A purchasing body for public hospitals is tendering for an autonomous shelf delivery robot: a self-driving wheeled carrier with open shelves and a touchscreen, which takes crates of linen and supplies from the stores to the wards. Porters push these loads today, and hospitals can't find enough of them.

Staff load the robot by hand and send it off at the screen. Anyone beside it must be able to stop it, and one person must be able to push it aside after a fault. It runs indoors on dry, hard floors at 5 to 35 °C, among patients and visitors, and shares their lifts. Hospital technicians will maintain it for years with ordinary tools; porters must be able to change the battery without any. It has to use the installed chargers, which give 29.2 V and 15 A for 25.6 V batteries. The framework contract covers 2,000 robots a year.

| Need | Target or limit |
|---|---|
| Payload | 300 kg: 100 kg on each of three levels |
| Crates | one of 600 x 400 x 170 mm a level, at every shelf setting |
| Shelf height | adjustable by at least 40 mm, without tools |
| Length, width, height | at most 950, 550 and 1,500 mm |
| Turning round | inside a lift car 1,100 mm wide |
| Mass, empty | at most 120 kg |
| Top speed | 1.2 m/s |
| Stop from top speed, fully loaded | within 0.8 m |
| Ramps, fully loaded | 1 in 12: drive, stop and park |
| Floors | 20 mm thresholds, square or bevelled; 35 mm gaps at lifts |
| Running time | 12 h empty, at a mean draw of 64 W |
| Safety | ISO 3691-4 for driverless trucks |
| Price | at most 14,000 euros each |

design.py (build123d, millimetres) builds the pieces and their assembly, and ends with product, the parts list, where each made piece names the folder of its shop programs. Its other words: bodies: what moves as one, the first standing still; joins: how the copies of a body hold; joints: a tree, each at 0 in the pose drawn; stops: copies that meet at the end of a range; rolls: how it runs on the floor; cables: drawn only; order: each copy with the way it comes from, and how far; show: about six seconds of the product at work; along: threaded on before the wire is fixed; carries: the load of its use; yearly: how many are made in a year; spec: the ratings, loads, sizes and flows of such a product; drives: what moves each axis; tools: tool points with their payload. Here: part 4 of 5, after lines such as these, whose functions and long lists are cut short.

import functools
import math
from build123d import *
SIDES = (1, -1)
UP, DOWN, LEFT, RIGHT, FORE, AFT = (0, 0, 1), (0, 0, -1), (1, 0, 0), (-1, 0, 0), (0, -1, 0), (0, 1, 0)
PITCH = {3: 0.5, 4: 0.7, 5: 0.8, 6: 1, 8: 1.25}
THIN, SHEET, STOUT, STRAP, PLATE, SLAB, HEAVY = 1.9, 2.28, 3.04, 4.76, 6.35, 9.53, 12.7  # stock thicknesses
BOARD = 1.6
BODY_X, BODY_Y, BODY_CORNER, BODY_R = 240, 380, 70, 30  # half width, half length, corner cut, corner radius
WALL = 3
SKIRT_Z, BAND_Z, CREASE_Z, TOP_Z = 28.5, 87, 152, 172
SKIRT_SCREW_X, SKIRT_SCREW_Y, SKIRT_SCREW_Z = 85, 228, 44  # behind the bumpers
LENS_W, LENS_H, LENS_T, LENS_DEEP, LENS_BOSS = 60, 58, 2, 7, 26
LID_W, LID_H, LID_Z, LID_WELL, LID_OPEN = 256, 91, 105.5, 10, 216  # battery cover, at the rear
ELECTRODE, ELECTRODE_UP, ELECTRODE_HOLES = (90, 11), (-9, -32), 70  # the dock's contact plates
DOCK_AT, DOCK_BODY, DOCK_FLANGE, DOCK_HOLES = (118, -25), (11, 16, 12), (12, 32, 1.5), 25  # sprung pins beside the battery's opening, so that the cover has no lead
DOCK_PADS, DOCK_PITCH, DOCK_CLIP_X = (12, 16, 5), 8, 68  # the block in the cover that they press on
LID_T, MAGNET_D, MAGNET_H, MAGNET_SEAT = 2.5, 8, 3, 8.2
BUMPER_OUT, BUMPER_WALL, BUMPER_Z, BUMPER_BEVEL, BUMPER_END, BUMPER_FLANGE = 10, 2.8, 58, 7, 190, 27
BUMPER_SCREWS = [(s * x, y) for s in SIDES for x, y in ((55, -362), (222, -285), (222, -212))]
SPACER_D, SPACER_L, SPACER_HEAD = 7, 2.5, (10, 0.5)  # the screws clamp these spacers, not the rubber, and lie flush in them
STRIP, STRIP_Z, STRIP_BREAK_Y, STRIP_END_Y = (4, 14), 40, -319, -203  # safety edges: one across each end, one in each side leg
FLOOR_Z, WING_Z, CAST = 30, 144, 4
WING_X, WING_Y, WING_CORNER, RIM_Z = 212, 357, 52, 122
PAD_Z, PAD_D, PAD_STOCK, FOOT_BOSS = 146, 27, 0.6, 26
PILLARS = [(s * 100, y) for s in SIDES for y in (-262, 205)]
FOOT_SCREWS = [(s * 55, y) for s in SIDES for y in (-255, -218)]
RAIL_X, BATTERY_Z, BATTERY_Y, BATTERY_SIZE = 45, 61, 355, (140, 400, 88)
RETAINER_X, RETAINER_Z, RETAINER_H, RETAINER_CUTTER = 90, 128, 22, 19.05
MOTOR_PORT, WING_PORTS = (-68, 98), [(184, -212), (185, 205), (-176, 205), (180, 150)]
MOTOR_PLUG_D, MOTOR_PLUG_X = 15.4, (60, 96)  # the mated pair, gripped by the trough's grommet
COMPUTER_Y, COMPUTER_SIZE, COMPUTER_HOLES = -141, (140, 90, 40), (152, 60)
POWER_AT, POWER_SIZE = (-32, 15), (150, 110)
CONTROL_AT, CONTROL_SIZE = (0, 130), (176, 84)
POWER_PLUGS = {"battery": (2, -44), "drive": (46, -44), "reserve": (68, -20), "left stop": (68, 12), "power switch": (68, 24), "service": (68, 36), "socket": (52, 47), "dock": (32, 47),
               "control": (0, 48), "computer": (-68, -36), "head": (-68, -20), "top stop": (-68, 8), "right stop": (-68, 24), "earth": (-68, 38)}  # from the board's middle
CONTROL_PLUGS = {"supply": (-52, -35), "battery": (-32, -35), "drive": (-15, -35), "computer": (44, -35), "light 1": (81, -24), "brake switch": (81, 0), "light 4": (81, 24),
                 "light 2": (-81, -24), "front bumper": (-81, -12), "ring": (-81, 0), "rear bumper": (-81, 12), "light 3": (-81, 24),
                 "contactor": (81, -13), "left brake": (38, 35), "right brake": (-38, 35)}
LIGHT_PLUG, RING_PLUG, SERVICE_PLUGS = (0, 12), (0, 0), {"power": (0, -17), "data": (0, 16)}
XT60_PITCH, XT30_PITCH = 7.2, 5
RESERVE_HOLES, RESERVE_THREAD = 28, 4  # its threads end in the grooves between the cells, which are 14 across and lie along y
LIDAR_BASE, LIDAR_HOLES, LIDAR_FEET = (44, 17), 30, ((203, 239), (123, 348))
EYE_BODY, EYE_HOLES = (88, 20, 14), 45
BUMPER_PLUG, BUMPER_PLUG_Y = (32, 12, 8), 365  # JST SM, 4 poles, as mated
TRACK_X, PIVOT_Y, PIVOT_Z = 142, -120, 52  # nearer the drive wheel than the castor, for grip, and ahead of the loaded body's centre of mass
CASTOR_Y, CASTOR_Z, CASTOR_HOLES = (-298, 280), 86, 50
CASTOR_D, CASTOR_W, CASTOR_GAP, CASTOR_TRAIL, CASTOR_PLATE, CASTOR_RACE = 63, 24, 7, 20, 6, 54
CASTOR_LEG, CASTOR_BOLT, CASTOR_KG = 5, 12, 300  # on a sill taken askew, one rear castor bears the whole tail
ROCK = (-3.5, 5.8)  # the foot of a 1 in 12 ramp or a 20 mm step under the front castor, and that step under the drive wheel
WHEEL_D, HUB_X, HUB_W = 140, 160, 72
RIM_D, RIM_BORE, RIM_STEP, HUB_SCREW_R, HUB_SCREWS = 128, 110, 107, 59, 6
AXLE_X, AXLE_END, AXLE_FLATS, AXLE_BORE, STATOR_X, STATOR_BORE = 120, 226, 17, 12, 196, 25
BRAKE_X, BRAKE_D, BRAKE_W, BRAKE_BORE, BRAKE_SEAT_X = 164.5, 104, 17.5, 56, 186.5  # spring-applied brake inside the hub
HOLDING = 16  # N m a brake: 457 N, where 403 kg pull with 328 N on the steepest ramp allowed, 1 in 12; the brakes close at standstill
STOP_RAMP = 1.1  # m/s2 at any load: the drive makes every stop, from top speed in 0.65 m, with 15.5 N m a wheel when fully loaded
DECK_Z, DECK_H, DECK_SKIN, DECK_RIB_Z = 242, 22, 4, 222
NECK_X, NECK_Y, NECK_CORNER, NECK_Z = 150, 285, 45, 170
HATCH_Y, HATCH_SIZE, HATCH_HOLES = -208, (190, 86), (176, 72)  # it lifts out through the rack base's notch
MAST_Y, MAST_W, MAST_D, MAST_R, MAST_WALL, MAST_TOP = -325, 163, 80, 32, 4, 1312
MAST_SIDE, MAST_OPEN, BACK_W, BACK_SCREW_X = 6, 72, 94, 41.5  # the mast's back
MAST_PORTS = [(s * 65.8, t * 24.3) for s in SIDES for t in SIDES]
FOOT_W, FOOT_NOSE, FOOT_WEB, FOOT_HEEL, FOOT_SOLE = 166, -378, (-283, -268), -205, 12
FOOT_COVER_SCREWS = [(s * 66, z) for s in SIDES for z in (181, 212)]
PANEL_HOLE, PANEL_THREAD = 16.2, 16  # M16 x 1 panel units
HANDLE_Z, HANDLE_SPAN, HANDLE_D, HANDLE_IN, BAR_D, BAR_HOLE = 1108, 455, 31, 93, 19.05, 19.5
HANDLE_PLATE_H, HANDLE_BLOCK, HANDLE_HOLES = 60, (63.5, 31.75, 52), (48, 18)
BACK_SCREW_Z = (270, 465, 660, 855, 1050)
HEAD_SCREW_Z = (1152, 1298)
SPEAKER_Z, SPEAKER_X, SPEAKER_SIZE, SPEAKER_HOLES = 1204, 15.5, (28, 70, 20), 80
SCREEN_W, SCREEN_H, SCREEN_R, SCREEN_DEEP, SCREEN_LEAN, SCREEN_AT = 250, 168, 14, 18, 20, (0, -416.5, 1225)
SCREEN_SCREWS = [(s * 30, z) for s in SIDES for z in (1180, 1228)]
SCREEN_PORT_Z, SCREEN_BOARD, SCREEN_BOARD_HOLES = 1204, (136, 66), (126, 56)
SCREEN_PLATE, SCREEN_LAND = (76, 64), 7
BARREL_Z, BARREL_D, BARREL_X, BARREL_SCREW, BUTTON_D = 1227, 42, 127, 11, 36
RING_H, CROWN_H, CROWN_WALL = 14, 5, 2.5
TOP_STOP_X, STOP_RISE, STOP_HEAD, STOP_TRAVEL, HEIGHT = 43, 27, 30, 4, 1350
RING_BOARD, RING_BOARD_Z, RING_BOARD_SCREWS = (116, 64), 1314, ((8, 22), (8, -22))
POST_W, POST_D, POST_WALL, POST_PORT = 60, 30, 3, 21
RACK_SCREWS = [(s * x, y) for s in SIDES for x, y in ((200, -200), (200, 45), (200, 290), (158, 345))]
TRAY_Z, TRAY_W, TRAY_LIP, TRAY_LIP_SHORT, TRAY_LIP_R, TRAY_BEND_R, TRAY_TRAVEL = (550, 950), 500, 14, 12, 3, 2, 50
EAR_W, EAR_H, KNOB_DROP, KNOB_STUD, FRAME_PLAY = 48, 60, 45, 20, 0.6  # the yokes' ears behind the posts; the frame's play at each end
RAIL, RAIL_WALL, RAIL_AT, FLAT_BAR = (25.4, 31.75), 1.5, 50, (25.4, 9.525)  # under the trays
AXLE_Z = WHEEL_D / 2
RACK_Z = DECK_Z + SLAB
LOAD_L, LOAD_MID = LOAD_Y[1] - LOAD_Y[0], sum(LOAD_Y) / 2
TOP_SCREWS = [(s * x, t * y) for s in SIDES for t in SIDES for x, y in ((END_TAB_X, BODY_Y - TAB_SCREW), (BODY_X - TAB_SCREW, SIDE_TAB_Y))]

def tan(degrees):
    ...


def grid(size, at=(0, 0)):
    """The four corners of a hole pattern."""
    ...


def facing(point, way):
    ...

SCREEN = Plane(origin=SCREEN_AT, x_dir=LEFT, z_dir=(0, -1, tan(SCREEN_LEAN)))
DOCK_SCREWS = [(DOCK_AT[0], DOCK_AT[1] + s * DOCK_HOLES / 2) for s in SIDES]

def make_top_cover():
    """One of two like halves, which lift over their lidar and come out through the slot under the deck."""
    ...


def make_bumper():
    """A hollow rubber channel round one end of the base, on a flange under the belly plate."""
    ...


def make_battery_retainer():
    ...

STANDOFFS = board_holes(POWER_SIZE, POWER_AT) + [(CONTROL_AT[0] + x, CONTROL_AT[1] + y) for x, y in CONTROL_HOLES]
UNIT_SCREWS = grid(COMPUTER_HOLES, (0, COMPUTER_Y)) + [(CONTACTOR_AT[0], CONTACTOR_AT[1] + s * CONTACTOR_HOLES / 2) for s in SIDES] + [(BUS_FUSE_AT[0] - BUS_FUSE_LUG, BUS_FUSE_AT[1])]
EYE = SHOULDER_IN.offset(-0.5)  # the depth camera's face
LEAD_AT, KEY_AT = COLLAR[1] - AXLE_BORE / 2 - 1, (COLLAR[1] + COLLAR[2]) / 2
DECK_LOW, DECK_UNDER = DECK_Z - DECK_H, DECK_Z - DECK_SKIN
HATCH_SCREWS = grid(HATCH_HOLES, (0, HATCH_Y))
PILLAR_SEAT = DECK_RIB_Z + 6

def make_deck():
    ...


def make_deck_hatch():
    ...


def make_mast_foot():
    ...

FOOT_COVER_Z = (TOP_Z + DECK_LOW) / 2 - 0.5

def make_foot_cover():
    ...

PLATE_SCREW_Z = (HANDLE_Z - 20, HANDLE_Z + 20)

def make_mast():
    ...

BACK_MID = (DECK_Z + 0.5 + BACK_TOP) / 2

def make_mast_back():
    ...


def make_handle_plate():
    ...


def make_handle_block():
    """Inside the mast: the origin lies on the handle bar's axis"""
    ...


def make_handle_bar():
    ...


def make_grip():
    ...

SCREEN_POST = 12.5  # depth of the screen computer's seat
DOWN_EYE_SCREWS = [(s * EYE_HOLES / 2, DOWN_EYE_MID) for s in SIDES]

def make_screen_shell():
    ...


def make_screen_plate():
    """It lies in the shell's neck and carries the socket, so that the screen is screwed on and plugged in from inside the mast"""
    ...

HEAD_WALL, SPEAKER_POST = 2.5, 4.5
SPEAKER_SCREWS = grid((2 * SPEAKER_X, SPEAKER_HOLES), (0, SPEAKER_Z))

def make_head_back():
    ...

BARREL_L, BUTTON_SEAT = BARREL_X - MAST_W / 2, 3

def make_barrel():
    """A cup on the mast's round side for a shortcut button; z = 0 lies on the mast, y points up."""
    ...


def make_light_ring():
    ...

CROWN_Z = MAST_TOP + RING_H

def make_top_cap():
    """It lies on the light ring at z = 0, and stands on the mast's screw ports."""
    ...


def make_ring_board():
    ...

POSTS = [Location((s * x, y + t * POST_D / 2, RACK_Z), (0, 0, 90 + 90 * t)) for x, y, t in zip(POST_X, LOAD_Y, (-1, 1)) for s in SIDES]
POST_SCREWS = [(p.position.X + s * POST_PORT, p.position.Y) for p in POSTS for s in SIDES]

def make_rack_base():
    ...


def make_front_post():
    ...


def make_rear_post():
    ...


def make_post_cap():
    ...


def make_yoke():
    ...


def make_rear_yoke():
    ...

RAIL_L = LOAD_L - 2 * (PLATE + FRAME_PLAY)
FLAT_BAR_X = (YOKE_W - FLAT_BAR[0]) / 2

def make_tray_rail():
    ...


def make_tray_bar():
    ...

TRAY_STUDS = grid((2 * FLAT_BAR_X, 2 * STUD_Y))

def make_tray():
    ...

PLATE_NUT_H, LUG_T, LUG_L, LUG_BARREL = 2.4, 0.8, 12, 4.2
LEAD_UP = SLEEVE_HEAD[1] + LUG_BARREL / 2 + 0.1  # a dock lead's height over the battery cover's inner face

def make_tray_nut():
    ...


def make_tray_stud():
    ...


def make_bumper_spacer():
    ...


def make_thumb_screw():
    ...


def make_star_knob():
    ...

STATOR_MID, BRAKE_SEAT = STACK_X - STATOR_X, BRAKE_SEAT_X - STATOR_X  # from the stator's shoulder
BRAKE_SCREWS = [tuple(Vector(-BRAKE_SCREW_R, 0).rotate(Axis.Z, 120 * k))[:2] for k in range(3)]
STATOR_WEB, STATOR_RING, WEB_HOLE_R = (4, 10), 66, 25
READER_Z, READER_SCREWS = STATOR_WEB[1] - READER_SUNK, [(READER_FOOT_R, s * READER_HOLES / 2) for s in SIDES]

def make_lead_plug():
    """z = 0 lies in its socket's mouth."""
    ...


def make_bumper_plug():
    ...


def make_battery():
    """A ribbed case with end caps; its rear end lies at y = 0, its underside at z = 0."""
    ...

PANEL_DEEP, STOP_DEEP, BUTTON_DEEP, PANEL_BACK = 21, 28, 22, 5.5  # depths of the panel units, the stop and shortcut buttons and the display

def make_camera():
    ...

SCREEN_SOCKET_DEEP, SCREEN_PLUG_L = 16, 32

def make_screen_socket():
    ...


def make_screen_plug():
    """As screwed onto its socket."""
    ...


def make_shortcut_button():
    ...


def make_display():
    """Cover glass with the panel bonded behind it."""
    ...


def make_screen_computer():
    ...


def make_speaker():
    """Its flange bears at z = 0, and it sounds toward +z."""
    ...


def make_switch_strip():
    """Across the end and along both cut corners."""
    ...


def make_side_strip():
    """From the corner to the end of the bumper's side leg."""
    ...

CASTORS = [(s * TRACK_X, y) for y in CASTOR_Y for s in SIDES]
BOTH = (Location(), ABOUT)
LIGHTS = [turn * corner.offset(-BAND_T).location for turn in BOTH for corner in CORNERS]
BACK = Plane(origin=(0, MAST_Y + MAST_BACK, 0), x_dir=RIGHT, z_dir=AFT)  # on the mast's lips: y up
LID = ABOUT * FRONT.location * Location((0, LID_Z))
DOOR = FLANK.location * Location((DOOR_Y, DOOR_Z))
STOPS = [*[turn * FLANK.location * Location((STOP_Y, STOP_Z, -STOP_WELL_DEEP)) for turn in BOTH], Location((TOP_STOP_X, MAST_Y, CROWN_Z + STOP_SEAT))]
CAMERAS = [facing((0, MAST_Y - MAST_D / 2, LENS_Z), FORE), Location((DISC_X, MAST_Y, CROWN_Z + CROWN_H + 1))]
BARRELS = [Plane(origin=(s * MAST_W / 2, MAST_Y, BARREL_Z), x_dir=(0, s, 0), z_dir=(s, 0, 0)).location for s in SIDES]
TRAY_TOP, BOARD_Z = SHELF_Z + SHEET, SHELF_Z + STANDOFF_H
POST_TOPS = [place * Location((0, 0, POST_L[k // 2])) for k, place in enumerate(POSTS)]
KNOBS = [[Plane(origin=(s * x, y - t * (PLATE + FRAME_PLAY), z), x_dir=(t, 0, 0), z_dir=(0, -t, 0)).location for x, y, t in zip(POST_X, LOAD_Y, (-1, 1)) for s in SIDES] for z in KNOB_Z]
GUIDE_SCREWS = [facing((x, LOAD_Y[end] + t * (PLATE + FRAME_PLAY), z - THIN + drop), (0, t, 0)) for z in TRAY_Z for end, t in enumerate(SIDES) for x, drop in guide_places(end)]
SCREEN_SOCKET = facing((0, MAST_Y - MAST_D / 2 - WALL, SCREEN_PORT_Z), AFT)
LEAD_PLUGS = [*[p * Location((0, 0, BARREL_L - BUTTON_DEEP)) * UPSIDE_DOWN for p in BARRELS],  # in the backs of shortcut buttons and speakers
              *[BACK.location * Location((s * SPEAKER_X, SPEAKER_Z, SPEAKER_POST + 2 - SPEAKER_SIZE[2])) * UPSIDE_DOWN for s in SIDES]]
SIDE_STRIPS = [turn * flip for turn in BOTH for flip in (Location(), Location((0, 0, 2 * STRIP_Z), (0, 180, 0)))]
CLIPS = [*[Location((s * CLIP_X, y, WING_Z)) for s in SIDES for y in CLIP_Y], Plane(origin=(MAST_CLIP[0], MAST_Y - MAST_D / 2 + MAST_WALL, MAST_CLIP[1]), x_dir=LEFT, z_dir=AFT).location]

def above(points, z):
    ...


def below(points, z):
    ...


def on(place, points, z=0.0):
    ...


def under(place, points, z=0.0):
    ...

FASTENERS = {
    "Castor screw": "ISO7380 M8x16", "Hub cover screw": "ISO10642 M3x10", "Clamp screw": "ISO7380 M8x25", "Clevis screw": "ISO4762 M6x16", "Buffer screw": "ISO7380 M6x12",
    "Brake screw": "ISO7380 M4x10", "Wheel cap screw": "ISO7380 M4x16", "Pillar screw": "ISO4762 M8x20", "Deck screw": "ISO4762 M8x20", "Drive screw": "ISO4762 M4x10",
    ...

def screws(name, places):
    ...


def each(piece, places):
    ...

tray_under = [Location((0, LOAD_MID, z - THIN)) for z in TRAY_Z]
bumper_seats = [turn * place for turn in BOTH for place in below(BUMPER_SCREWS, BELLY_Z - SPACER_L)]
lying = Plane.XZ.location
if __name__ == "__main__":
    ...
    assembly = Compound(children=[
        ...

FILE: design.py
        *screws("Dock screw", on(LID, DOCK_SCREWS, DOCK_FLANGE[2] - LID_WELL)),  # Dock screw
        *each(make_bumper_plug(), [turn * Location((0, -BUMPER_PLUG_Y, FLOOR_Z)) for turn in BOTH]),  # Bumper plug
        *each(make_bumper(), BOTH),  # Bumper
        *each(make_switch_strip(), BOTH),  # Switch strip
        *each(make_side_strip(), SIDE_STRIPS),  # Side strip
        *each(make_bumper_spacer(), bumper_seats),  # Bumper spacer
        *screws("Bumper screw", [seat * Location((0, 0, SPACER_HEAD[1])) for seat in bumper_seats]),  # Bumper screw
        *each(make_top_cover(), [turn * Location((0, 0, TOP_Z - WALL)) for turn in BOTH]),  # Top cover
        *screws("Top screw", above(TOP_SCREWS, TOP_Z)),  # Top screw
        Location((0, BATTERY_Y, BATTERY_Z)) * make_battery(),  # Battery-1
        Location((0, BATTERY_Y + STOUT, RETAINER_Z)) * lying * make_battery_retainer(),  # Battery retainer-1
        *each(make_thumb_screw(), [facing((s * RETAINER_X, BATTERY_Y + STOUT, RETAINER_Z), AFT) for s in SIDES]),  # Thumb screw
        Location() * make_mast_foot(),  # Mast foot-1
        *screws("Foot screw", above(FOOT_SCREWS, PAD_Z + FOOT_SOLE)),  # Foot screw
        Location((0, FOOT_WEB[0], FOOT_COVER_Z)) * lying * make_foot_cover(),  # Foot cover-1
        *screws("Foot cover screw", [facing((x, FOOT_WEB[0] - THIN, z), FORE) for x, z in FOOT_COVER_SCREWS]),  # Foot cover screw
        Location((0, MAST_Y, DECK_Z)) * make_mast(),  # Mast-1
        *screws("Mast screw", below([(x, MAST_Y + y) for x, y in MAST_PORTS], DECK_LOW)),  # Mast screw
        *each(make_camera(), CAMERAS),  # Camera

        BACK.location * Location((0, BACK_MID)) * make_mast_back(),  # Mast back-1
        *screws("Back screw", on(BACK.location, [(s * BACK_SCREW_X, z) for s in SIDES for z in BACK_SCREW_Z], THIN)),  # Back screw
        BACK.location * Location((0, HANDLE_Z)) * make_handle_plate(),  # Handle plate-1
        *screws("Handle plate screw", on(BACK.location, [(s * BACK_SCREW_X, z) for s in SIDES for z in PLATE_SCREW_Z], STRAP)),  # Handle plate screw
        Location((0, MAST_Y, HANDLE_Z)) * make_handle_block(),  # Handle block-1
        *screws("Block screw", on(BACK.location, grid(HANDLE_HOLES, (0, HANDLE_Z)), STRAP)),  # Block screw
        facing((0, MAST_Y, HANDLE_Z), LEFT) * make_handle_bar(),  # Handle bar-1
        *screws("Handle set screw", [facing((s * 11, MAST_Y + BAR_D / 2 + 12, HANDLE_Z), AFT) for s in SIDES]),  # Handle set screw
        *each(make_grip(), [facing((s * HANDLE_IN, MAST_Y, HANDLE_Z), (s, 0, 0)) for s in SIDES]),  # Grip
        SCREEN.location * make_screen_shell(),  # Screen shell-1
        Location((0, MAST_Y - MAST_D / 2 - WALL, SCREEN_PORT_Z)) * lying * make_screen_plate(),  # Screen plate-1
        *screws("Screen screw", [facing((x, MAST_Y - MAST_D / 2 + SCREEN_LAND, z), AFT) for x, z in SCREEN_SCREWS]),  # Screen screw
        SCREEN.offset(1 - SCREEN_POST).location * make_screen_computer(),  # Screen computer-1
        *screws("Screen board screw", on(SCREEN.location, grid(SCREEN_BOARD_HOLES), 1 - SCREEN_POST + BOARD)),  # Screen board screw
        SCREEN.location * make_display(),  # Display-1
        *screws("Head camera screw", on(SCREEN.location, DOWN_EYE_SCREWS, WALL - SCREEN_DEEP)),  # Head camera screw
        SCREEN_SOCKET * make_screen_socket(),  # Screen socket-1
        SCREEN_SOCKET * make_screen_plug(),  # Screen plug-1
        *each(make_barrel(), BARRELS),  # Barrel
        *screws("Barrel screw", [place for p in BARRELS for place in on(p, [(0, t * BARREL_SCREW) for t in SIDES], WALL - 0.5)]),  # Barrel screw
        *each(make_shortcut_button(), [p * Location((0, 0, BARREL_L)) for p in BARRELS]),  # Shortcut button
        BACK.location * make_head_back(),  # Head back-1
        *screws("Head screw", on(BACK.location, [(s * BACK_SCREW_X, z) for s in SIDES for z in HEAD_SCREW_Z], HEAD_WALL)),  # Head screw
        *each(make_speaker(), on(BACK.location, [(s * SPEAKER_X, SPEAKER_Z) for s in SIDES], SPEAKER_POST - 1)),  # Speaker
        *screws("Speaker screw", under(BACK.location, SPEAKER_SCREWS, SPEAKER_POST - 3)),  # Speaker screw
        *each(make_lead_plug(), LEAD_PLUGS),  # Lead plug
        Location((0, MAST_Y, MAST_TOP)) * make_light_ring(),  # Light ring-1
        Location((0, MAST_Y, CROWN_Z)) * make_top_cap(),  # Top cap-1
        Location((0, MAST_Y, RING_BOARD_Z)) * make_ring_board(),  # Ring board-1
        *screws("Ring screw", below([(x, MAST_Y + y) for x, y in RING_BOARD_SCREWS], RING_BOARD_Z)),  # Ring screw
        *screws("Crown screw", above([(x, MAST_Y + y) for x, y in MAST_PORTS], CROWN_Z + CROWN_H)),  # Crown screw
        Location() * make_deck(),  # Deck-1
        *screws("Deck screw", above(PILLARS, PILLAR_SEAT)),  # Deck screw
        Location((0, HATCH_Y, DECK_Z - STOUT)) * make_deck_hatch(),  # Deck hatch-1
        *screws("Hatch screw", above(HATCH_SCREWS, DECK_Z)),  # Hatch screw
        Location((0, 0, DECK_Z)) * make_rack_base(),  # Rack base-1
        *screws("Rack screw", above(RACK_SCREWS, RACK_Z)),  # Rack screw
        *each(make_front_post(), POSTS[:2]),  # Front post
        *each(make_rear_post(), POSTS[2:]),  # Rear post
        *screws("Post screw", below(POST_SCREWS, DECK_Z)),  # Post screw
        *each(make_post_cap(), POST_TOPS),  # Post cap
        *screws("Post cap screw", [place for p in POST_TOPS for place in on(p, [(s * POST_PORT, 0) for s in SIDES], STOUT)]),  # Post cap screw
        *each(make_yoke(), [p * Location((0, -RAIL_L / 2)) * lying for p in tray_under]),  # Yoke
        *each(make_rear_yoke(), [p * Location((0, RAIL_L / 2 + PLATE)) * lying for p in tray_under]),  # Rear yoke
        *each(make_tray_rail(), [p * Location((s * RAIL_AT, 0, -RAIL[1] / 2)) * lying for p in tray_under for s in SIDES]),  # Tray rail
        *each(make_tray_bar(), [p * Location((s * FLAT_BAR_X, 0, -FLAT_BAR[1])) * lying for p in tray_under for s in SIDES]),  # Tray bar
        *each(make_tray(), tray_under),  # Tray
        *each(make_tray_stud(), [place for p in tray_under for place in under(p, TRAY_STUDS, THIN)]),  # Tray stud
        *each(make_tray_nut(), [place for p in tray_under for place in under(p, TRAY_STUDS, -FLAT_BAR[1])]),  # Tray nut
        *each(make_star_knob(), KNOBS[0] + KNOBS[1]),  # Star knob
        *screws("Guide screw", GUIDE_SCREWS),  # Guide screw
    ])


# ---------------------------------------------------------------- the product
def made(folder, material, finish, **more):
    return {"folder": folder, "material": material, "finish": finish, **more}


def bought(name, material, finish, grams, **more):
    return {"bought": name, "material": material, "finish": finish, "grams": grams, **more}


def thread(male, d, pitch, start, end):
    return {"male": male, "d": d, "pitch": pitch, "from": list(start), "to": list(end)}


def copies(piece, *numbers):
    return [f"{piece}-{n}" for n in numbers]


def lot(piece, count, k=0):
    """The k-th set of so many copies."""
    return copies(piece, *range(k * count + 1, (k + 1) * count + 1))


def put(names, way=UP, travel=40):
    return {"put": [names] if isinstance(names, str) else names, "from": list(way), "travel": travel}


def led(names, *moves):
    return {"put": [names] if isinstance(names, str) else names, "path": [list(move) for move in moves]}


def group(name, *steps):
    return {"group": name, "steps": list(steps)}


def first(name):
    return {"put": [name]}


def back(way):
    return tuple(-v for v in way)


def outward(place):
    return tuple(round(v, 4) for v in place.z_axis.direction)


GREY, COVER, BLACK, STEEL = "#2c2e30 paint", "#393b3e plastic", "#141517 plastic", "zinc steel"
PANEL_SHANK = [thread(True, PANEL_THREAD, 1, (0, 0, -12), (0, 0, -0.5))]
CASTOR = f"heavy-duty twin-wheel swivel castor 63 x 24, cast polyurethane on steel, ball bearings, {CASTOR_TRAIL} mm trail, top plate 68 x 68, {CASTOR_KG} kg"
MOTOR = "frameless outer-rotor servo motor 110 x 36, 27 slots, 15 pole pairs, 24 V 150 W, 7 N m, with three Hall sensors and a winding thermistor"
BRAKE = f"slim spring-applied hub brake {HOLDING} N m, {BRAKE_D} x 22, 24 V, 0.5 A to open, held open with 2.5 W"
EDGE = "safety edge 14 x 4, {} long, two normally closed contact chains, 24 V"
ENCODER = "magnetic encoder ring and reader 62, bore 52, 1024 lines, gap 0.3 to 1"
STOP = "emergency stop button for a 16 mm hole, 30 mm head, twist release, 2 NC"

pieces = {
    "Chassis": made("chassis", "aluminium A380", "aluminium"),
    "Pillar": made("pillar", "free-cutting steel 11SMnPb30", STEEL),
    "Clevis": made("clevis", "aluminium 6061-T6", "aluminium"),
    "Pivot pin": made("pivot_pin", "steel C45", "steel"),
    "Rocker": made("rocker", "aluminium A356", "aluminium"),
    "Axle clamp": made("axle_clamp", "structural steel S355", STEEL),
    "Axle": made("axle", "alloy steel 42CrMo4", "steel"),
    "Hub cover": made("hub_cover", "aluminium A380", "aluminium"),
    "Hub rim": made("hub_rim", "aluminium 6061-T6", "aluminium"),
    "Tread": made("tread", "TPU", "#a8672c plastic"),
    "Wheel cap": made("wheel_cap", "ABS", "#6b6e70 plastic"),
    "Belly plate": made("belly_plate", "steel DC01", "black paint"),
    "Castor guard": made("castor_guard", "mild steel S235", "black paint"),
    "Electronics tray": made("electronics_tray", "aluminium 5052-H32", "aluminium"),
    "Power board": made("power_board", "FR4", "green"),
    "Control board": made("control_board", "FR4", "green"),
    "Light board": made("light_board", "FR4", "white"),
    "Service board": made("service_board", "FR4", "green"),
    "Ring board": made("ring_board", "FR4", "white"),
    "Lidar bracket": made("lidar_bracket", "aluminium 5052-H32", "aluminium"),
    "Camera bracket": made("camera_bracket", "aluminium 5052-H32", "aluminium"),
    "Front cover": made("front_cover", "PC-ABS", COVER),
    "Rear cover": made("rear_cover", "PC-ABS", COVER),
    "Left cover": made("left_cover", "PC-ABS", COVER),
    "Right cover": made("right_cover", "PC-ABS", COVER),
    "Top cover": made("top_cover", "ABS", "#26282b plastic"),
    "Front band": made("front_band", "acrylic", BLACK),
    "Rear pane": made("rear_pane", "acrylic", BLACK),
    "Light lens": made("light_lens", "PC", "#39c4ff plastic"),
    "Service door": made("service_door", "PC-ABS", COVER),
    "Battery cover": made("battery_cover", "PC-ABS", COVER),
    "Charging plate": made("charging_plate", "copper", "nickel"),
    "Bumper": made("bumper", "rubber EPDM", "#2a2b2d rubber"),
    "Battery retainer": made("battery_retainer", "aluminium 5052-H32", "aluminium"),
    "Mast foot": made("mast_foot", "aluminium 6061-T6", GREY),
    "Foot cover": made("foot_cover", "aluminium 5052-H32", GREY),
    "Mast": made("mast", "aluminium 6063-T6", GREY),
    "Mast back": made("mast_back", "aluminium 5052-H32", GREY),
    "Handle plate": made("handle_plate", "aluminium 5052-H32", GREY),
    "Handle block": made("handle_block", "aluminium 6061-T6", "aluminium"),
    "Handle bar": made("handle_bar", "mild steel S235", "blackened steel"),
    "Grip": made("grip", "rubber EPDM", "#232425 rubber"),
    "Screen shell": made("screen_shell", "PC-ABS", "#26282b plastic"),
    "Barrel": made("barrel", "PC-ABS", COVER),
    "Head back": made("head_back", "PC-ABS", COVER),
    "Light ring": made("light_ring", "PC", "#dfe3e6 plastic"),
    "Top cap": made("top_cap", "PC-ABS", COVER),
    "Deck": made("deck", "aluminium A380", GREY),
    "Deck hatch": made("deck_hatch", "aluminium 5052-H32", GREY),
    "Rack base": made("rack_base", "aluminium 6061-T6", "#55585c paint"),
    "Front post": made("front_post", "aluminium 6063-T6", "#404243 paint"),
    "Rear post": made("rear_post", "aluminium 6063-T6", "#404243 paint"),
    "Post cap": made("post_cap", "aluminium 5052-H32", "aluminium"),
    "Yoke": made("yoke", "mild steel S235", "#26282b paint"),
    "Rear yoke": made("rear_yoke", "mild steel S235", "#26282b paint"),
    "Tray rail": made("tray_rail", "mild steel S235", "#26282b paint"),
    "Tray bar": made("tray_bar", "mild steel S235", "#26282b paint"),
    "Tray": made("tray", "stainless steel 304", "stainless steel"),
    "Screen plate": made("screen_plate", "aluminium 5052-H32", "aluminium"),
    **{name: {"bought": size} for name, size in FASTENERS.items()},
    **{name: {"bought": FASTENERS[name], "finish": "blackened steel"} for name in ("Foot cover screw", "Rack screw", "Post cap screw", "Wheel cap screw", "Crown screw", "Top screw", "Back screw", "Head screw", "Hatch screw")},
    "Plate nut": {"bought": "ISO4032 M3"},
    "Dowel": {"bought": "ISO2338 6x16"},
    "Tray nut": {"bought": "ISO7040 M5"},
    "Tray stud": {"bought": "STUD M5x20"},  # of the hardened stainless grade that clinches into 304
    "Standoff": {"bought": "STANDOFF M3x8"},
    "Clinch nut": {"bought": "CLINCH M4"},
    "Door magnet": {"bought": "MAGNET 8x3"},
    "Well magnet": {"bought": "MAGNET 8x3"},
    "Bearing inner ring": {"bought": "BEARING 6004"},
    "Bearing outer ring": {"bought": "BEARING 6004"},
    "Shaft seal": bought("rotary shaft seal 20 x 35 x 7, type A, nbr", "rubber NBR", "black rubber", 7),
    "Bush": bought("PTFE-lined plain bush DIN 1494, bore 16, 18 across, 12 long, with collar", "steel", "bronze", 6),
    "Circlip": bought("shaft circlip DIN 471 16 x 1", "spring steel", "blackened steel", 0.7, flexible=True),
    "Key": bought("parallel key 6 x 6 x 14, DIN 6885", "steel", "steel", 3.6),
    "Buffer": bought("polyurethane stop buffer 20 x 30, 90 Shore A, tapped M6", "TPU", "black rubber", 18, threads=[thread(False, 6, 1, (0, 0, 0), (0, 0, -9))]),
    "Chassis grommet": bought("rubber grommet for a 20 mm hole, 20 x 15, 4 mm panel", "rubber", "black rubber", 2.5),
    "Tray grommet": bought("rubber grommet for a 20 mm hole, 20 x 15, 2.3 mm panel", "rubber", "black rubber", 2),
    "Lead bush": bought("nylon cable bush for a 12 mm hole, bore 10.4, 7.5 long", "PA6", BLACK, 0.3),
    "Harness clip": bought("self-adhesive nylon harness clip, window 31 x 17", "PA6", BLACK, 2),
    "Battery pad": bought("self-adhesive foam pad 50 x 24 x 7, with a slip film", "foam", "black rubber", 1),
    "Lead clip": bought("self-adhesive nylon clip for a 3 mm lead", "PA6", BLACK, 0.4),
    "Plate sleeve": bought("flanged brass spacer M3, 6 across, 2.5 long, nickel plated", "brass", "nickel", 0.9),
    "Ring terminal": bought("tinned crimp ring lug, hole 3.2, for 2.5 mm2", "copper", "nickel", 0.7),
    "Bumper spacer": bought("countersunk flanged spacer M3, 7 across, 2.5 long", "steel", STEEL, 0.7),
    "Panel nut": bought("panel nut M16 x 1", "brass", "nickel", 3, threads=[thread(False, PANEL_THREAD, 1, (0, 0, 0), (0, 0, 3))]),
    "Thumb screw": bought("knurled thumb screw DIN 464 M5 x 10", "steel", STEEL, 15, threads=[thread(True, 5, 0.8, (0, 0, 0), (0, 0, -10))]),
    "Star knob": bought("star grip DIN 6336, 40 across, with a stud M8 x 20", "PA6", BLACK, 26, threads=[thread(True, 8, 1.25, (0, 0, 0), (0, 0, -KNOB_STUD))]),
    "Castor plate": bought(CASTOR, "steel", STEEL, 300),
    "Castor fork": bought(CASTOR, "steel", STEEL, 400),
    "Castor wheels": bought(CASTOR, "polyurethane", "#2b2c2e plastic", 450),
    "Stator": bought(MOTOR, "steel", "copper", 1350, threads=[thread(False, 4, 0.7, (*at, BRAKE_SEAT), (*at, BRAKE_SEAT + 10)) for at in BRAKE_SCREWS]
                     + [thread(False, 3, 0.5, (*at, READER_Z), (*at, STATOR_WEB[0])) for at in READER_SCREWS]),
    "Rotor": bought(MOTOR, "steel", "steel", 470),
    "Brake": bought(BRAKE, "steel", STEEL, 640),
    "Brake disc": bought(BRAKE, "steel", "blackened steel", 45),
    "Encoder ring": bought(ENCODER, "steel", "blackened steel", 35),
    "Encoder reader": bought(ENCODER, "PA6", BLACK, 3),
    "Motor plug": bought("in-line motor plug and socket, 3 poles of 30 A and 14 signal poles, keyed, IP65", "PA6", BLACK, 14),
    "Lead plug": bought("JST PH plug, 2 poles, keyed", "PA6", "#dfe3e6 plastic", 0.2),
    "Sensor plug": bought("JST PH plug, 4 poles, keyed", "PA6", "#dfe3e6 plastic", 0.3),
    "Bumper plug": bought("JST SM in-line plug and socket, 4 poles, keyed and latched", "PA6", BLACK, 2),
    "Dock pins": bought("blind-mate block with two spring contact pins, 20 A, 2.5 N each at 1.5 mm of stroke, with leads", "PA6", BLACK, 6),
    "Dock pads": bought("self-adhesive blind-mate block with two gilt contact pads, 20 A, with leads", "PA6", BLACK, 3),
    "Bus fuse": bought("mini blade fuse holder with a fixing lug and a 2.5 mm2 tail, with a 1 A fuse, 58 V", "PA6", BLACK, 12),
    "Antenna": bought("self-adhesive Wi-Fi and LTE antenna 60 x 16, with lead and plug", "PET", BLACK, 3),
    "Battery": bought("lithium iron phosphate battery 25.6 V 30 Ah, with protection board, thermistor, CAN, a 40 A fuse and a pull strap", "aluminium", "aluminium", 7800),
    "Servo drive": bought(f"two-channel servo drive 24 V, 2 x 15 A, 30 A peak, CAN, safe torque off, brake chopper at 31 V with its resistor, "
                          f"safe stop 1 on a ramp of {STOP_RAMP} m/s2 when its run input or its supply fails", "aluminium", "black paint", 450),
    "Computer": bought("fanless navigation computer 12 V 20 W, with Wi-Fi and LTE", "aluminium", "black paint", 650),
    "Contactor": bought("DC contactor 50 A, coil 24 V 2 W", "PA6", BLACK, 130),
    "Reserve battery": bought("lithium iron phosphate battery 25.6 V 0.6 Ah, eight 14500 cells in two layers with protection board, in a case with two M3 threads between the cells", "ABS", BLACK, 180,
                              threads=[thread(False, 3, 0.5, (s * RESERVE_HOLES / 2, 0, 0), (s * RESERVE_HOLES / 2, 0, RESERVE_THREAD)) for s in SIDES]),
    "Lidar": bought("2D lidar, 270 degrees, 25 m, 12 V 3 W", "PC", BLACK, 110, threads=[thread(False, 3, 0.5, (*at, 0), (*at, 8)) for at in grid((LIDAR_HOLES, LIDAR_HOLES))]),
    "Depth camera": bought("stereo depth camera, USB 5 V 2 W", "aluminium", "black paint", 50,
                           threads=[thread(False, 3, 0.5, (s * EYE_HOLES / 2, EYE_BODY[1] / 2, -EYE_BODY[2] / 2), (s * EYE_HOLES / 2, EYE_BODY[1] / 2 - 6, -EYE_BODY[2] / 2)) for s in SIDES]),
    "Floor sensor": bought("optical floor sensor, USB 5 V 0.5 W, with a socket", "ABS", BLACK, 14),
    "Camera": bought("wide-angle camera for a 16 mm hole, USB 5 V 1 W", "aluminium", "black paint", 12, threads=PANEL_SHANK),
    "Push switch": bought("latching push switch for a 16 mm hole, 1 NO and 1 NC, 24 V 3 A", "stainless steel", "stainless steel", 14, threads=PANEL_SHANK),
    "Brake switch": bought("momentary push switch for a 16 mm hole, 1 NO and 1 NC, 24 V 3 A", "stainless steel", "stainless steel", 14, threads=PANEL_SHANK),
    "Screen socket": bought("panel socket M16, 19 poles, keyed, with leads", "brass", "nickel", 18, threads=[*PANEL_SHANK, thread(True, PANEL_THREAD, 1, (0, 0, 2), (0, 0, 12))]),
    "Screen plug": bought("cable plug M16, 19 poles, keyed, with a coupling nut", "brass", "nickel", 24, threads=[thread(False, PANEL_THREAD, 1, (0, 0, 3), (0, 0, 12))]),
    "Charge socket": bought("charging socket 16 mm, 2 poles, 20 A", "brass", "nickel", 14, threads=PANEL_SHANK),
    "Stop button": bought(STOP, "PA6", BLACK, 10, threads=PANEL_SHANK),
    "Stop button head": bought(STOP, "PA6", "#c0281e plastic", 7),
    "Shortcut button": bought("push button 36 mm, momentary, 12 V, self-adhesive bezel, with a socket", "PC", "#2f5fe0 plastic", 20),
    "Display": bought("10.1 inch LCD with bonded touch glass, 12 V 4 W", "glass", "#070b14 plastic", 330),
    "Screen computer": bought("display computer board with amplifier, 12 V 6 W", "FR4", "green", 60),
    "Speaker": bought("loudspeaker 28 x 70, 8 ohm, 10 W, with a socket", "steel", BLACK, 55),
    "Switch strip": bought(EDGE.format(520), "rubber EPDM", "black rubber", 35),
    "Side strip": bought(EDGE.format(115), "rubber EPDM", "black rubber", 8),
}

NAMES = ("left", "right")
CASTOR_NAMES = [f"{end} {side}" for end in ("front", "rear") for side in NAMES]
LEVELS = ("lower tray", "upper tray")
STOP_NAMES = ("left stop", "right stop", "top stop")
TRAY_INSERTS = lot("Standoff", len(STANDOFFS)) + lot("Clinch nut", len(UNIT_SCREWS))
bodies = {"chassis": ["Chassis-1"]}
joints, joins, stops, taped = [], [], [], []

for k, (s, name) in enumerate(zip(SIDES, NAMES)):
    n = k + 1
    bodies[f"{name} rocker"] = [f"{piece}-{n}" for piece in ("Rocker", "Axle clamp", "Axle", "Key", "Stator", "Encoder reader", "Brake", "Castor plate")] + [
        *lot("Bush", 2, k), *lot("Clamp screw", 4, k), *lot("Castor screw", 4, k), *lot("Bearing inner ring", 2, k), *lot("Lead bush", 2, k), *lot("Brake screw", 3, k), *lot("Reader screw", 2, k)]
    bodies[f"{name} wheel"] = [f"{piece}-{n}" for piece in ("Hub rim", "Tread", "Rotor", "Shaft seal", "Encoder ring", "Brake disc", "Wheel cap")] + [
        *lot("Hub cover", 2, k), *lot("Bearing outer ring", 2, k), *lot("Hub cover screw", 2 * HUB_SCREWS, k), *lot("Wheel cap screw", HUB_SCREWS, k)]
    joints += [
        {"name": f"{name} rocker", "type": "hinge", "on": "chassis", "moves": f"{name} rocker", "at": [s * TRACK_X, PIVOT_Y, PIVOT_Z], "axis": LEFT, "range": list(ROCK)},
        {"name": f"{name} wheel", "type": "hinge", "on": f"{name} rocker", "moves": f"{name} wheel", "at": [s * (HUB_X + HUB_W / 2), 0, AXLE_Z], "axis": LEFT},
    ]
    stops += [{"joint": f"{name} rocker", "at": end, "between": [f"Rocker-{n}", buffer]} for end, buffer in zip(ROCK, lot("Buffer", 2, k))]
    joins += [[bush, f"Rocker-{n}", "press"] for bush in lot("Bush", 2, k)]
    joins += [[dowel, f"Clevis-{n}", "press"] for dowel in lot("Dowel", 2, k)]
    joins += [[ring, cover, "press"] for ring, cover in zip(lot("Bearing outer ring", 2, k), lot("Hub cover", 2, k))]  # with retaining compound, for when the hub is warm
    joins += [[bush, f"Axle-{n}", "glue"] for bush in lot("Lead bush", 2, k)]  # potted with the leads, which seals the bore and grips them
    joins += [[f"Shaft seal-{n}", f"Hub cover-{2 * k + 1}", "press"], [f"Encoder ring-{n}", f"Hub cover-{2 * k + 2}", "glue"], [f"Stator-{n}", f"Axle-{n}", "glue"],
              [f"Rotor-{n}", f"Hub rim-{n}", "glue"], [f"Tread-{n}", f"Hub rim-{n}", "overmould"], [f"Circlip-{n}", f"Pivot pin-{n}", "snap"], [f"Grip-{n}", "Handle bar-1", "press"],
              [f"Tray grommet-{n}", "Electronics tray-1", "snap"], [f"Motor plug-{n}", f"Chassis grommet-{n}", "press"],
              [f"Lead plug-{n}", f"Shortcut button-{n}", "press"], [f"Lead plug-{n + 2}", f"Speaker-{n}", "press"], [f"Bumper plug-{n}", "Belly plate-1", "rests"]]
    joins += [[f"Castor guard-{n}", "Belly plate-1", "weld"]]  # MIG fillet, from above
    taped += [(f"Shortcut button-{n}", f"Barrel-{n}"), (f"Switch strip-{n}", f"Bumper-{n}"), (f"Rear pane-{n}", "Rear cover-1"), (f"Light lens-{n}", "Front band-1"),
              (f"Light lens-{n + 2}", f"Rear pane-{n}"), (f"Antenna-{n}", f"{name.capitalize()} cover-1"), (f"Lead clip-{n}", "Battery cover-1"),
              *[(strip, f"Bumper-{n}") for strip in lot("Side strip", 2, k)]]

for k, (name, (x, y)) in enumerate(zip(CASTOR_NAMES, CASTORS)):
    bodies[f"{name} fork"], bodies[f"{name} castor"] = [f"Castor fork-{k + 1}"], [f"Castor wheels-{k + 1}"]
    joints += [
        {"name": f"{name} swivel", "type": "hinge", "on": f"{NAMES[k]} rocker" if k < 2 else "chassis", "moves": f"{name} fork", "at": [x, y, CASTOR_Z - 12], "axis": UP},
        {"name": f"{name} castor", "type": "hinge", "on": f"{name} fork", "moves": f"{name} castor", "at": [x, y + CASTOR_TRAIL, CASTOR_D / 2], "axis": LEFT},
    ]

# A tray hangs on the studs of its four knobs. With them unscrewed it slides to another setting, and rests on its guide screws at the lowest.
KNOB_OUT = 360 * math.ceil((KNOB_STUD - PLATE - FRAME_PLAY) / PITCH[8])
KNOB_NAMES = [[f"{level} knob {j + 1}" for j in range(4)] for level in LEVELS]
for k, name in enumerate(LEVELS):
    yokes, frame = [f"Yoke-{k + 1}", f"Rear yoke-{k + 1}"], lot("Tray rail", 2, k) + lot("Tray bar", 2, k)
    bodies[name] = [f"Tray-{k + 1}", *yokes, *frame, *[copy for piece in ("Tray stud", "Tray nut", "Guide screw") for copy in lot(piece, 4, k)]]
    joints.append({"name": name, "type": "slide", "on": "chassis", "moves": name, "at": [0, LOAD_MID, TRAY_Z[k]], "axis": UP, "range": [-TRAY_TRAVEL, 0],
                   "after": {knob: KNOB_OUT for knob in KNOB_NAMES[k]}, "holds_by": [f"Star knob-{4 * k + 1}", "Front post-1"]})
    for knob, copy, place in zip(KNOB_NAMES[k], lot("Star knob", 4, k), KNOBS[k]):
        bodies[knob] = [copy]
        joints.append({"name": knob, "type": "screw", "on": "chassis", "moves": knob, "at": list(place.position), "axis": outward(place), "pitch": PITCH[8], "range": [0, KNOB_OUT], "comes_out": True})
    stops += [{"joint": name, "at": end, "between": [f"Guide screw-{4 * k + 1}", "Front post-1"]} for end in (-TRAY_TRAVEL, 0)]
    joins += [[end, member, "weld"] for end in yokes for member in frame]  # MIG fillets
    joins += [[stud, f"Tray-{k + 1}", "press"] for stud in lot("Tray stud", 4, k)]  # self-clinched

for k, (name, place) in enumerate(zip(STOP_NAMES, STOPS)):
    bodies[name] = [f"Stop button head-{k + 1}"]
    joints.append({"name": name, "type": "slide", "on": "chassis", "moves": name, "at": list(place.position), "axis": back(outward(place)), "range": [0, STOP_TRAVEL],
                   "holds_by": [f"Stop button head-{k + 1}", f"Stop button-{k + 1}"]})  # it latches inside the unit, and a twist frees it

taped += [("Front band-1", "Front cover-1"), ("Display-1", "Screen shell-1"), ("Screen plate-1", "Screen shell-1"), ("Battery pad-1", "Electronics tray-1"), ("Dock pads-1", "Battery cover-1")]

taped += list(zip(lot("Harness clip", len(CLIPS)), ["Chassis-1"] * (len(CLIPS) - 1) + ["Mast-1"]))
joins += [[*stuck, "glue"] for stuck in taped]  # double-sided acrylic tape
joins += [[grommet, "Chassis-1", "snap"] for grommet in lot("Chassis grommet", 6)] + [["Sensor plug-1", "Floor sensor-1", "press"]]
joins += [[insert, "Electronics tray-1", "press"] for insert in TRAY_INSERTS]  # self-clinched
for n, (door, cover) in enumerate(2 * [("Battery cover-1", "Rear cover-1")] + 2 * [("Service door-1", "Left cover-1")], 1):
    joins += [[f"Door magnet-{n}", door, "glue"], [f"Well magnet-{n}", cover, "glue"]]

bodies["battery cover"] = ["Battery cover-1", *copies("Door magnet", 1, 2), *lot("Charging plate", 2), *lot("Plate screw", 4), *lot("Plate nut", 4), *lot("Plate sleeve", 4), *lot("Ring terminal", 2), *lot("Lead clip", 2), "Dock pads-1"]
bodies["service door"] = ["Service door-1", *copies("Door magnet", 3, 4)]
# Both are pulled off their magnets by hand and laid aside; neither has a lead to the robot.
joints += [{"name": name, "type": "slide", "on": "chassis", "moves": name, "at": list(place.position), "axis": way, "range": [0, 40], "loose": True, "holds_by": [f"Door magnet-{n}", f"Well magnet-{n}"]}
           for name, place, way, n in (("battery cover", LID, AFT, 1), ("service door", DOOR, LEFT, 3))]


def rocker_steps(k):
    """A hub motor, then the rocker that carries it with its castor and clevis."""
    n, out = k + 1, (SIDES[k], 0, 0)
    inner, outer = (lambda piece, j=j: f"{piece}-{2 * k + j}" for j in (1, 2))
    bearing = lambda end: [end("Bearing inner ring"), end("Bearing outer ring")]
    return [
        group(f"inner cover {n}", first(inner("Hub cover")), put(bearing(inner), out)),
        group(f"outer cover {n}", first(outer("Hub cover")), put(bearing(outer), back(out)), put(f"Encoder ring-{n}", back(out))),
        group(f"rim {n}", first(f"Hub rim-{n}"), {"put": [f"Tread-{n}"], "in_place": "poured"}, put(f"Rotor-{n}", out, 70)),
        group(f"hub {n}", first(f"Axle-{n}"), put([f"Key-{n}", inner("Lead bush")], (0, SIDES[k], 0)), put(outer("Lead bush"), back(out)), put(f"Stator-{n}", out, 70), put(f"Encoder reader-{n}", out),
              put(lot("Reader screw", 2, k), out), put([f"Brake-{n}", f"Brake disc-{n}"], back(out), 80), put(lot("Brake screw", 3, k), back(out), 80),
              put(f"@inner cover {n}", back(out), 80), put(f"Shaft seal-{n}", back(out), 70), put(f"@rim {n}", out, 80), put(lot("Hub cover screw", HUB_SCREWS, 2 * k), back(out)),
              put(f"@outer cover {n}", out), put(lot("Hub cover screw", HUB_SCREWS, 2 * k + 1), out), put(f"Wheel cap-{n}", out), put(lot("Wheel cap screw", HUB_SCREWS, k), out)),
        group(f"clevis {n}", first(f"Clevis-{n}"), put(lot("Dowel", 2, k))),
        group(f"rocker {n}", first(f"Rocker-{n}"), put(inner("Bush"), LEFT), put(outer("Bush"), RIGHT), *castor_steps(n),
              put(f"@hub {n}", DOWN, 100), put(f"Axle clamp-{n}", DOWN), put(lot("Clamp screw", 4, k), DOWN), put(f"@clevis {n}", UP, 80), put(f"Pivot pin-{n}", out, 80), put(f"Circlip-{n}", back(out), 10),
              put(f"Pin set screw-{n}", DOWN)),
    ]


def castor_steps(n):
    parts = [f"Castor {part}-{n}" for part in ("plate", "fork", "wheels")]
    aside = {part: [0, 0, -120] for part in parts[1:]}  # the fork stays on its race, and is swivelled clear of each screw in turn
    return [put(parts, DOWN, 70), {**put(lot("Castor screw", 4, n - 1), DOWN, 60), "aside": aside}]


def stop_steps(n):
    way = outward(STOPS[n - 1])
    return [put([f"Stop button-{n}", f"Stop button head-{n}"], way, 50), put(f"Panel nut-{n}", back(way))]


def light_steps(n):
    way = back(outward(LIGHTS[n - 1]))
    return [put(f"Light lens-{n}", way, 20), put(f"Light board-{n}", way, 20), put(lot("Light screw", 2, n - 1), way, 20)]


def bumper_steps(k, way):
    sides = [put(strip, (s * way[1], 0, 0)) for s, strip in zip(SIDES, lot("Side strip", 2, k))]
    return [group(f"bumper {k + 1}", first(f"Bumper-{k + 1}"), put(f"Switch strip-{k + 1}", back(way), 200), *sides),
            led(f"Bumper plug-{k + 1}", (0, 0, SKIRT_SCREW_Z - FLOOR_Z - BUMPER_PLUG[2] / 2), (0, 40 * way[1], 0)), put(f"@bumper {k + 1}", way, 210)]


def tray_steps(k):
    guides, knobs = lot("Guide screw", 4, k), lot("Star knob", 4, k)
    return [
        group(f"frame {k + 1}", first(f"Yoke-{k + 1}"), put(lot("Tray rail", 2, k) + lot("Tray bar", 2, k), AFT), put(f"Rear yoke-{k + 1}", AFT)),
        group(f"sheet {k + 1}", first(f"Tray-{k + 1}"), put(lot("Tray stud", 4, k))),
        group(f"tray {k + 1}", first(f"@frame {k + 1}"), put(f"@sheet {k + 1}"), put(lot("Tray nut", 4, k), DOWN)),
        put(f"@tray {k + 1}", LEFT, 520),
        *[led(copy, (0, t * 25, 0), (0, 0, -40), (s * 200, 0, 0)) for names in (guides, knobs) for copy, (t, s) in zip(names, [(t, s) for t in SIDES for s in SIDES])],
    ]


SCREEN_OUT, EYE_UP = outward(SCREEN.location), tuple(round(v, 4) for v in EYE.y_dir)
order = [
    *rocker_steps(0), *rocker_steps(1),
    first("Chassis-1"), put(lot("Pillar", 4)), put(lot("Pillar screw", 4), DOWN), put(lot("Buffer", 4), DOWN), put(lot("Buffer screw", 4)),
    put("Chassis grommet-1", RIGHT, 20), put("Chassis grommet-2", LEFT, 20), put(copies("Chassis grommet", 3, 4, 5, 6)),
    put("Motor plug-1", LEFT), put("Motor plug-2", RIGHT), put(lot("Harness clip", len(CLIPS) - 1)), *castor_steps(3), *castor_steps(4),
    put("@rocker 1", DOWN, 130), put("@rocker 2", DOWN, 130), put(lot("Clevis screw", 8)),
    put("Servo drive-1", UP, 130), put(lot("Drive screw", 4), UP, 130),
    group("belly", first("Belly plate-1"), put(lot("Castor guard", 2))), put("@belly", DOWN, 70), put(lot("Belly screw", 6), DOWN),
    group("floor sensor", first("Floor sensor-1"), put("Sensor plug-1")), put("@floor sensor", DOWN), put(lot("Sensor screw", 2), DOWN),
    group("electronics", first("Electronics tray-1"), put(TRAY_INSERTS, DOWN), put("Battery pad-1", DOWN), put(lot("Tray grommet", 2)), put(["Power board-1", "Control board-1", "Computer-1", "Contactor-1", "Bus fuse-1", "Reserve battery-1"]), put(lot("Reserve screw", 2), DOWN),
          put(lot("Board screw", len(STANDOFFS))), put(lot("Unit screw", len(UNIT_SCREWS)), UP, 50)),
    put("@electronics", UP, 90), put(lot("Tray screw", 4), UP, 60),
    *[step for k in (0, 1) for step in (group(f"lidar {k + 1}", first(f"Lidar bracket-{k + 1}"), put(f"Lidar-{k + 1}"), put(lot("Lidar screw", 4, k), DOWN)), put(f"@lidar {k + 1}"))],
    put(lot("Bracket screw", 4), UP, 70),
    group("depth camera", first("Camera bracket-1"), put("Depth camera-1", back(EYE_UP)), put(lot("Camera screw", 2), EYE_UP)), put("@depth camera"), put(lot("Camera bracket screw", 2)),
    group("front cover", first("Front cover-1"), put("Front band-1", FORE, 130), *light_steps(1), *light_steps(2)),
    group("rear cover", first("Rear cover-1"), put("Rear pane-1", outward(LIGHTS[2])), put("Rear pane-2", outward(LIGHTS[3])), *light_steps(3), *light_steps(4), put(copies("Well magnet", 1, 2), AFT),
          put("Dock pins-1", AFT), put(lot("Dock screw", 2), AFT)),
    group("left cover", first("Left cover-1"), *stop_steps(1), put(["Push switch-1", "Brake switch-1", "Charge socket-1"], LEFT), put(copies("Panel nut", 6, 7, 8), RIGHT),
          put("Service board-1", RIGHT), put(lot("Service screw", 4), RIGHT), put(copies("Well magnet", 3, 4), LEFT), put("Antenna-1", RIGHT)),
    group("right cover", first("Right cover-1"), *stop_steps(2), put("Antenna-2", LEFT)),
    *[step for k, (name, way) in enumerate((("front", FORE), ("rear", AFT), ("left", LEFT), ("right", RIGHT))) for step in (put(f"@{name} cover", way, 140), put(lot("Skirt screw", 2, k), way))],
    *bumper_steps(0, FORE), *bumper_steps(1, AFT),
    *[put(lot(piece, 2 * len(BUMPER_SCREWS)), DOWN) for piece in ("Bumper spacer", "Bumper screw")], put(lot("Top cover", 2), UP, 70), put(lot("Top screw", 8)),
    group("top cap", first("Top cap-1"), *stop_steps(3), put("Camera-2"), put("Panel nut-5", DOWN), put("Ring board-1", DOWN), put(lot("Ring screw", 2), DOWN)),
    group("head back", first("Head back-1"), put(lot("Speaker", 2), FORE), put(lot("Speaker screw", 4), FORE), put(lot("Lead plug", 2, 1), FORE)),
    *[group(f"button {k + 1}", first(f"Shortcut button-{k + 1}"), put(f"Lead plug-{k + 1}", way)) for k, way in enumerate((RIGHT, LEFT))],
    group("screen", first("Screen shell-1"), put("Screen plate-1", SCREEN_OUT, 80), put("Screen socket-1", AFT), put("Panel nut-9", FORE, 100),
          put("Depth camera-2", back(SCREEN_OUT)), put(lot("Head camera screw", 2), SCREEN_OUT), put("Screen computer-1", SCREEN_OUT), put(lot("Screen board screw", 4), SCREEN_OUT), put("Display-1", SCREEN_OUT)),
    group("mast", first("Mast foot-1"), put("Mast-1"), put(lot("Mast screw", 4), DOWN), put("Foot cover-1", FORE, 100), put(lot("Foot cover screw", 4), FORE, 100),
          put("Camera-1", FORE), put("Panel nut-4", AFT, 90), put(f"Harness clip-{len(CLIPS)}", AFT, 90), put("Handle block-1", AFT, 70), put("Handle bar-1", LEFT, 320), put(lot("Handle set screw", 2), AFT),
          put("Handle plate-1", AFT), put(lot("Block screw", 4) + lot("Handle plate screw", 4), AFT), put("Grip-1", LEFT, 140), put("Grip-2", RIGHT, 140),
          *[put(names, way, 60) for k, way in enumerate((LEFT, RIGHT)) for names in (f"Barrel-{k + 1}", lot("Barrel screw", 2, k), f"@button {k + 1}")],
          put("@screen", FORE), put(lot("Screen screw", 4), AFT, 90), put("Screen plug-1", AFT, 90), put("Light ring-1"), put("@top cap"), put(lot("Crown screw", 4)), put("@head back", AFT), put(lot("Head screw", 4), AFT)),
    put("@mast", UP, 90), put(lot("Foot screw", 4)),
    led("Deck-1", (0, 0, 70), (0, 800, 0)), put(lot("Deck screw", 4)),
    put("Mast back-1", AFT), put(lot("Back screw", 10), AFT),
    group("rack", first("Rack base-1"), put(lot("Front post", 2) + lot("Rear post", 2)), put(lot("Post screw", 8), DOWN)), led("@rack", (0, 0, 10), (0, 800, 0)), put(lot("Rack screw", 8)),
    put("Deck hatch-1"), put(lot("Hatch screw", 4)),
    *tray_steps(0), *tray_steps(1), put(lot("Post cap", 4)), put(lot("Post cap screw", 8)),
    led("Battery-1", (0, 450, 0)), put("Battery retainer-1", AFT), put(lot("Thumb screw", 2), AFT),
    group("battery cover", first("Battery cover-1"), put(copies("Door magnet", 1, 2), FORE), put(lot("Plate sleeve", 4), FORE), put(lot("Charging plate", 2), AFT), put(lot("Plate screw", 4), AFT),
          put(lot("Ring terminal", 2), FORE), put(lot("Plate nut", 4), FORE), put([*lot("Lead clip", 2), "Dock pads-1"], FORE)),
    put("@battery cover", AFT),
    group("service door", first("Service door-1"), put(copies("Door magnet", 3, 4), RIGHT)), put("@service door", LEFT),
]

# ---------------------------------------------------------------- cables
BEND, LANE_Z, PLUG_Z = 3.4, 158, BOARD_Z + BOARD + 6  # bend radius in diameters; the lanes between wings and top cover; the plugs' mouths
PLUS, MINUS, SHEATH = "red rubber", "black rubber", "#55585c rubber"


def cable(d, finish, *runs):
    """Each run is a body and the corners of straight lengths on it; the corners are rounded, and between two runs the cable hangs free."""
    through = []
    for body, corners in runs:
        points = [Vector(corner) for corner in corners]
        ways = [(b - a).normalized() for a, b in zip(points, points[1:])]
        spots = [(points[0], ways[0])]
        for point, before, after in zip(points[1:], ways, ways[1:]):
            reach = BEND * d * tan(before.get_angle(after) / 2)
            spots += [(point - before * reach, before), (point + after * reach, after)]
        through += [[body, [round(v, 2) for v in at], [round(v, 4) for v in way]] for at, way in spots + [(points[-1], ways[-1])]]
    return {"d": d, "finish": finish, "through": through}


def wire(d, *corners, finish=SHEATH):
    return cable(d, finish, ("chassis", corners))


def pair(*corners):
    """A red and a black wire of 0.22 mm2, side by side."""
    return [wire(1.4, *[Vector(corner) + Vector(s, s, s) * 0.55 for corner in corners], finish=finish) for s, finish in zip(SIDES, (PLUS, MINUS))]


def power_plug(name, aside=0.0):
    return POWER_AT[0] + POWER_PLUGS[name][0] + aside, POWER_AT[1] + POWER_PLUGS[name][1]


def control_plug(name):
    return CONTROL_AT[0] + CONTROL_PLUGS[name][0], CONTROL_AT[1] + CONTROL_PLUGS[name][1]


def down_to(plug, z):
    return [(*plug, z), (*plug, PLUG_Z)]


def up_from(plug, z):
    return down_to(plug, z)[::-1]


def lane(x, y, plug, z):
    """Along the wing at x from y on, up inside the deck's neck, and across at z to a plug."""
    return [(x, y, LANE_Z), (x, plug[1], LANE_Z), (x, plug[1], z), *down_to(plug, z)]


def lane_to_computer(x, y, port):
    """Along the wing, and up to a socket in the computer's side."""
    return [(x, y, LANE_Z + 1), (x, port + math.copysign(45, y - port), LANE_Z + 1), (x, port, COMPUTER_PORT_Z), (math.copysign(COMPUTER_SIZE[0] / 2, x), port, COMPUTER_PORT_Z)]


def through_wing(port, aside, z):
    x, y = WING_PORTS[port][0] + aside[0], WING_PORTS[port][1] + aside[1]
    return [(x, y, z), (x, y, LANE_Z)]


def tail(place, aside=(0, 0), deep=PANEL_DEEP):
    """The terminals of a panel unit."""
    return (place * Location((*aside, -deep))).position


def up_mast(x):
    """Through the foot's channel, and up the mast past the front of the handle block."""
    return [(x, FOOT_WEB[1] + 13, CHANNEL_Z), (x, MAST_Y, CHANNEL_Z), (x, MAST_Y, 900), (x, MAST_Y - 24, 1000), (x, MAST_Y - 24, HANDLE_Z + 25)]


def over_computer(plug, x, z):
    return [*up_from(plug, z), (x, COMPUTER_Y + 60, z), (x, FOOT_WEB[1] + 40, z)]


def from_computer(x):
    return [(x, COMPUTER_Y - COMPUTER_SIZE[1] / 2, COMPUTER_PORT_Z), (x, FOOT_WEB[1] + 55, COMPUTER_PORT_Z)]


def to_screen(x, up):
    """Into the tail of the screen's plug, inside the mast."""
    return [(x, MAST_Y + 4, SCREEN_PORT_Z + up), (SCREEN_SOCKET * Location((0, 0, SCREEN_PLUG_L))).position + (x, 0, up)]


# Diameter, finish and place in the axle's bore, all with thin FEP insulation: three phases of 1.5 mm2; Hall sensors with thermistor, and encoder,
# each six cores of 0.08 mm2 (0.75 across) in a screen; the brake's two cores of 0.22 mm2. Their contacts go into the plug once they are through the axle.
MOTOR_LEADS = [(2.2, PLUS, 1.5, 2.4), (2.2, "yellow rubber", 1.5, 0), (2.2, "blue rubber", 1.5, -2.4), (3.2, SHEATH, -1.5, -2.8), (3.2, SHEATH, -1.5, 2.8), (2.4, MINUS, -1.5, 0)]


def motor_leads(side, k):
    """To the plug in the trough's wall; from there in a loop to the rocker, and through the axle."""
    name, (d, finish, across, up) = NAMES[SIDES.index(side)], MOTOR_LEADS[k]
    start, x, y, z = side * (34 + 3.6 * k), side * (104 + 1.6 * k), MOTOR_PORT[0] + 1.5 * across, MOTOR_PORT[1] + 1.5 * up
    fixed = [(side * MOTOR_PLUG_X[1], y, z), (x, y, z), (x, -35, z), (x, -5, 125), (x, 15, 125)]
    slot, feed = AXLE_X + LEAD_AT - across, [(start, DRIVE_BACK, 55), (start, y, 55), (start, y, z)]
    if k < 4:
        inside = [(slot, across, up), (slot + 1, STATOR_RING / 2, up)]
    elif k == 4:
        inside = [(slot, across, up), (slot, WEB_HOLE_R + 1, up), (STATOR_X + READER_Z, WEB_HOLE_R + 1, up)]
    else:
        inside, port = [(slot, across, 0), (slot, 22, 0), (BRAKE_SEAT_X, BRAKE_BORE / 2, 0)], (side * (OUT_X + 4.2), PORT_Y - 3.8)
        feed = [*up_from(control_plug(f"{name} brake"), 208), (*port, 208), (*port, z), (side * (MOTOR_PLUG_X[0] - 8), y, z)]
    moving = [(x, 25, AXLE_Z + up), (x, side * across, AXLE_Z + up), *[(side * a, side * b, AXLE_Z + c) for a, b, c in inside]]
    return [wire(d, *feed, (side * MOTOR_PLUG_X[0], y, z), finish=finish), cable(d, finish, ("chassis", fixed), (f"{name} rocker", moving))]


def light_leads(n):
    start = (LIGHTS[n - 1] * Location((*LIGHT_PLUG, -LENS_DEEP - BOARD - 4))).position
    return pair(start, (start.X, start.Y, LANE_Z), *lane(math.copysign(138, start.X), math.copysign(333, start.Y), control_plug(f"light {n}"), 188))


def bumper_leads(end, name):
    """Four cores, with a loop to spare, to the plug behind the cover's window; the bumper's own tail from there to the end strip, and on from it to each side strip."""
    y, z, face, half = end * BUMPER_PLUG_Y, FLOOR_Z + BUMPER_PLUG[2] / 2, BUMPER_OUT - BUMPER_WALL - STRIP[0], BUMPER_PLUG[0] / 2
    link = ((226.5, 328), (232.3, 320), (239.3, 309.5), (241.6, 297.5), (BODY_X + face, 288))
    return [wire(3, (half, y, z), (55, y, z), (55, y, z + 21), (-130, y, z + 21), *lane(-130, y, control_plug(name), 188)),
            wire(3, (-half, y, z), (-half - 12, y, z), (-half - 12, end * (BODY_Y + face), SKIRT_SCREW_Z)),
            *[wire(2, *[(s * a, end * b, STRIP_Z) for a, b in link]) for s in SIDES]]


def dock_leads(side, up, finish):
    """Down beside the battery's opening to the sprung pins; and in the cover, from a plate's ring terminal through a clip to its pad."""
    x, y, top = -DOCK_AT[0] + 2 * side, WING_Y + 4, LID_Z + DOCK_AT[1] + DOCK_BODY[1] / 2
    pad, edge = DOCK_AT[1] + side * DOCK_PITCH / 2, DOCK_AT[0] - DOCK_PADS[0] / 2
    inside = [(LID * Location((*at, -LID_T - LEAD_UP))).position for at in ((ELECTRODE_HOLES / 2 + LUG_L, up), (DOCK_CLIP_X + 12, up), (edge - 8, pad), (edge, pad))]
    return [wire(3, *up_from(power_plug("dock", side * XT30_PITCH / 2), 206), (x + 54, NECK_Y - 60, 206), (x + 54, NECK_Y - 20, LANE_Z), (x, NECK_Y + 25, LANE_Z), (x, y, LANE_Z), (x, y, top), finish=finish),
            cable(3, finish, ("battery cover", inside))]
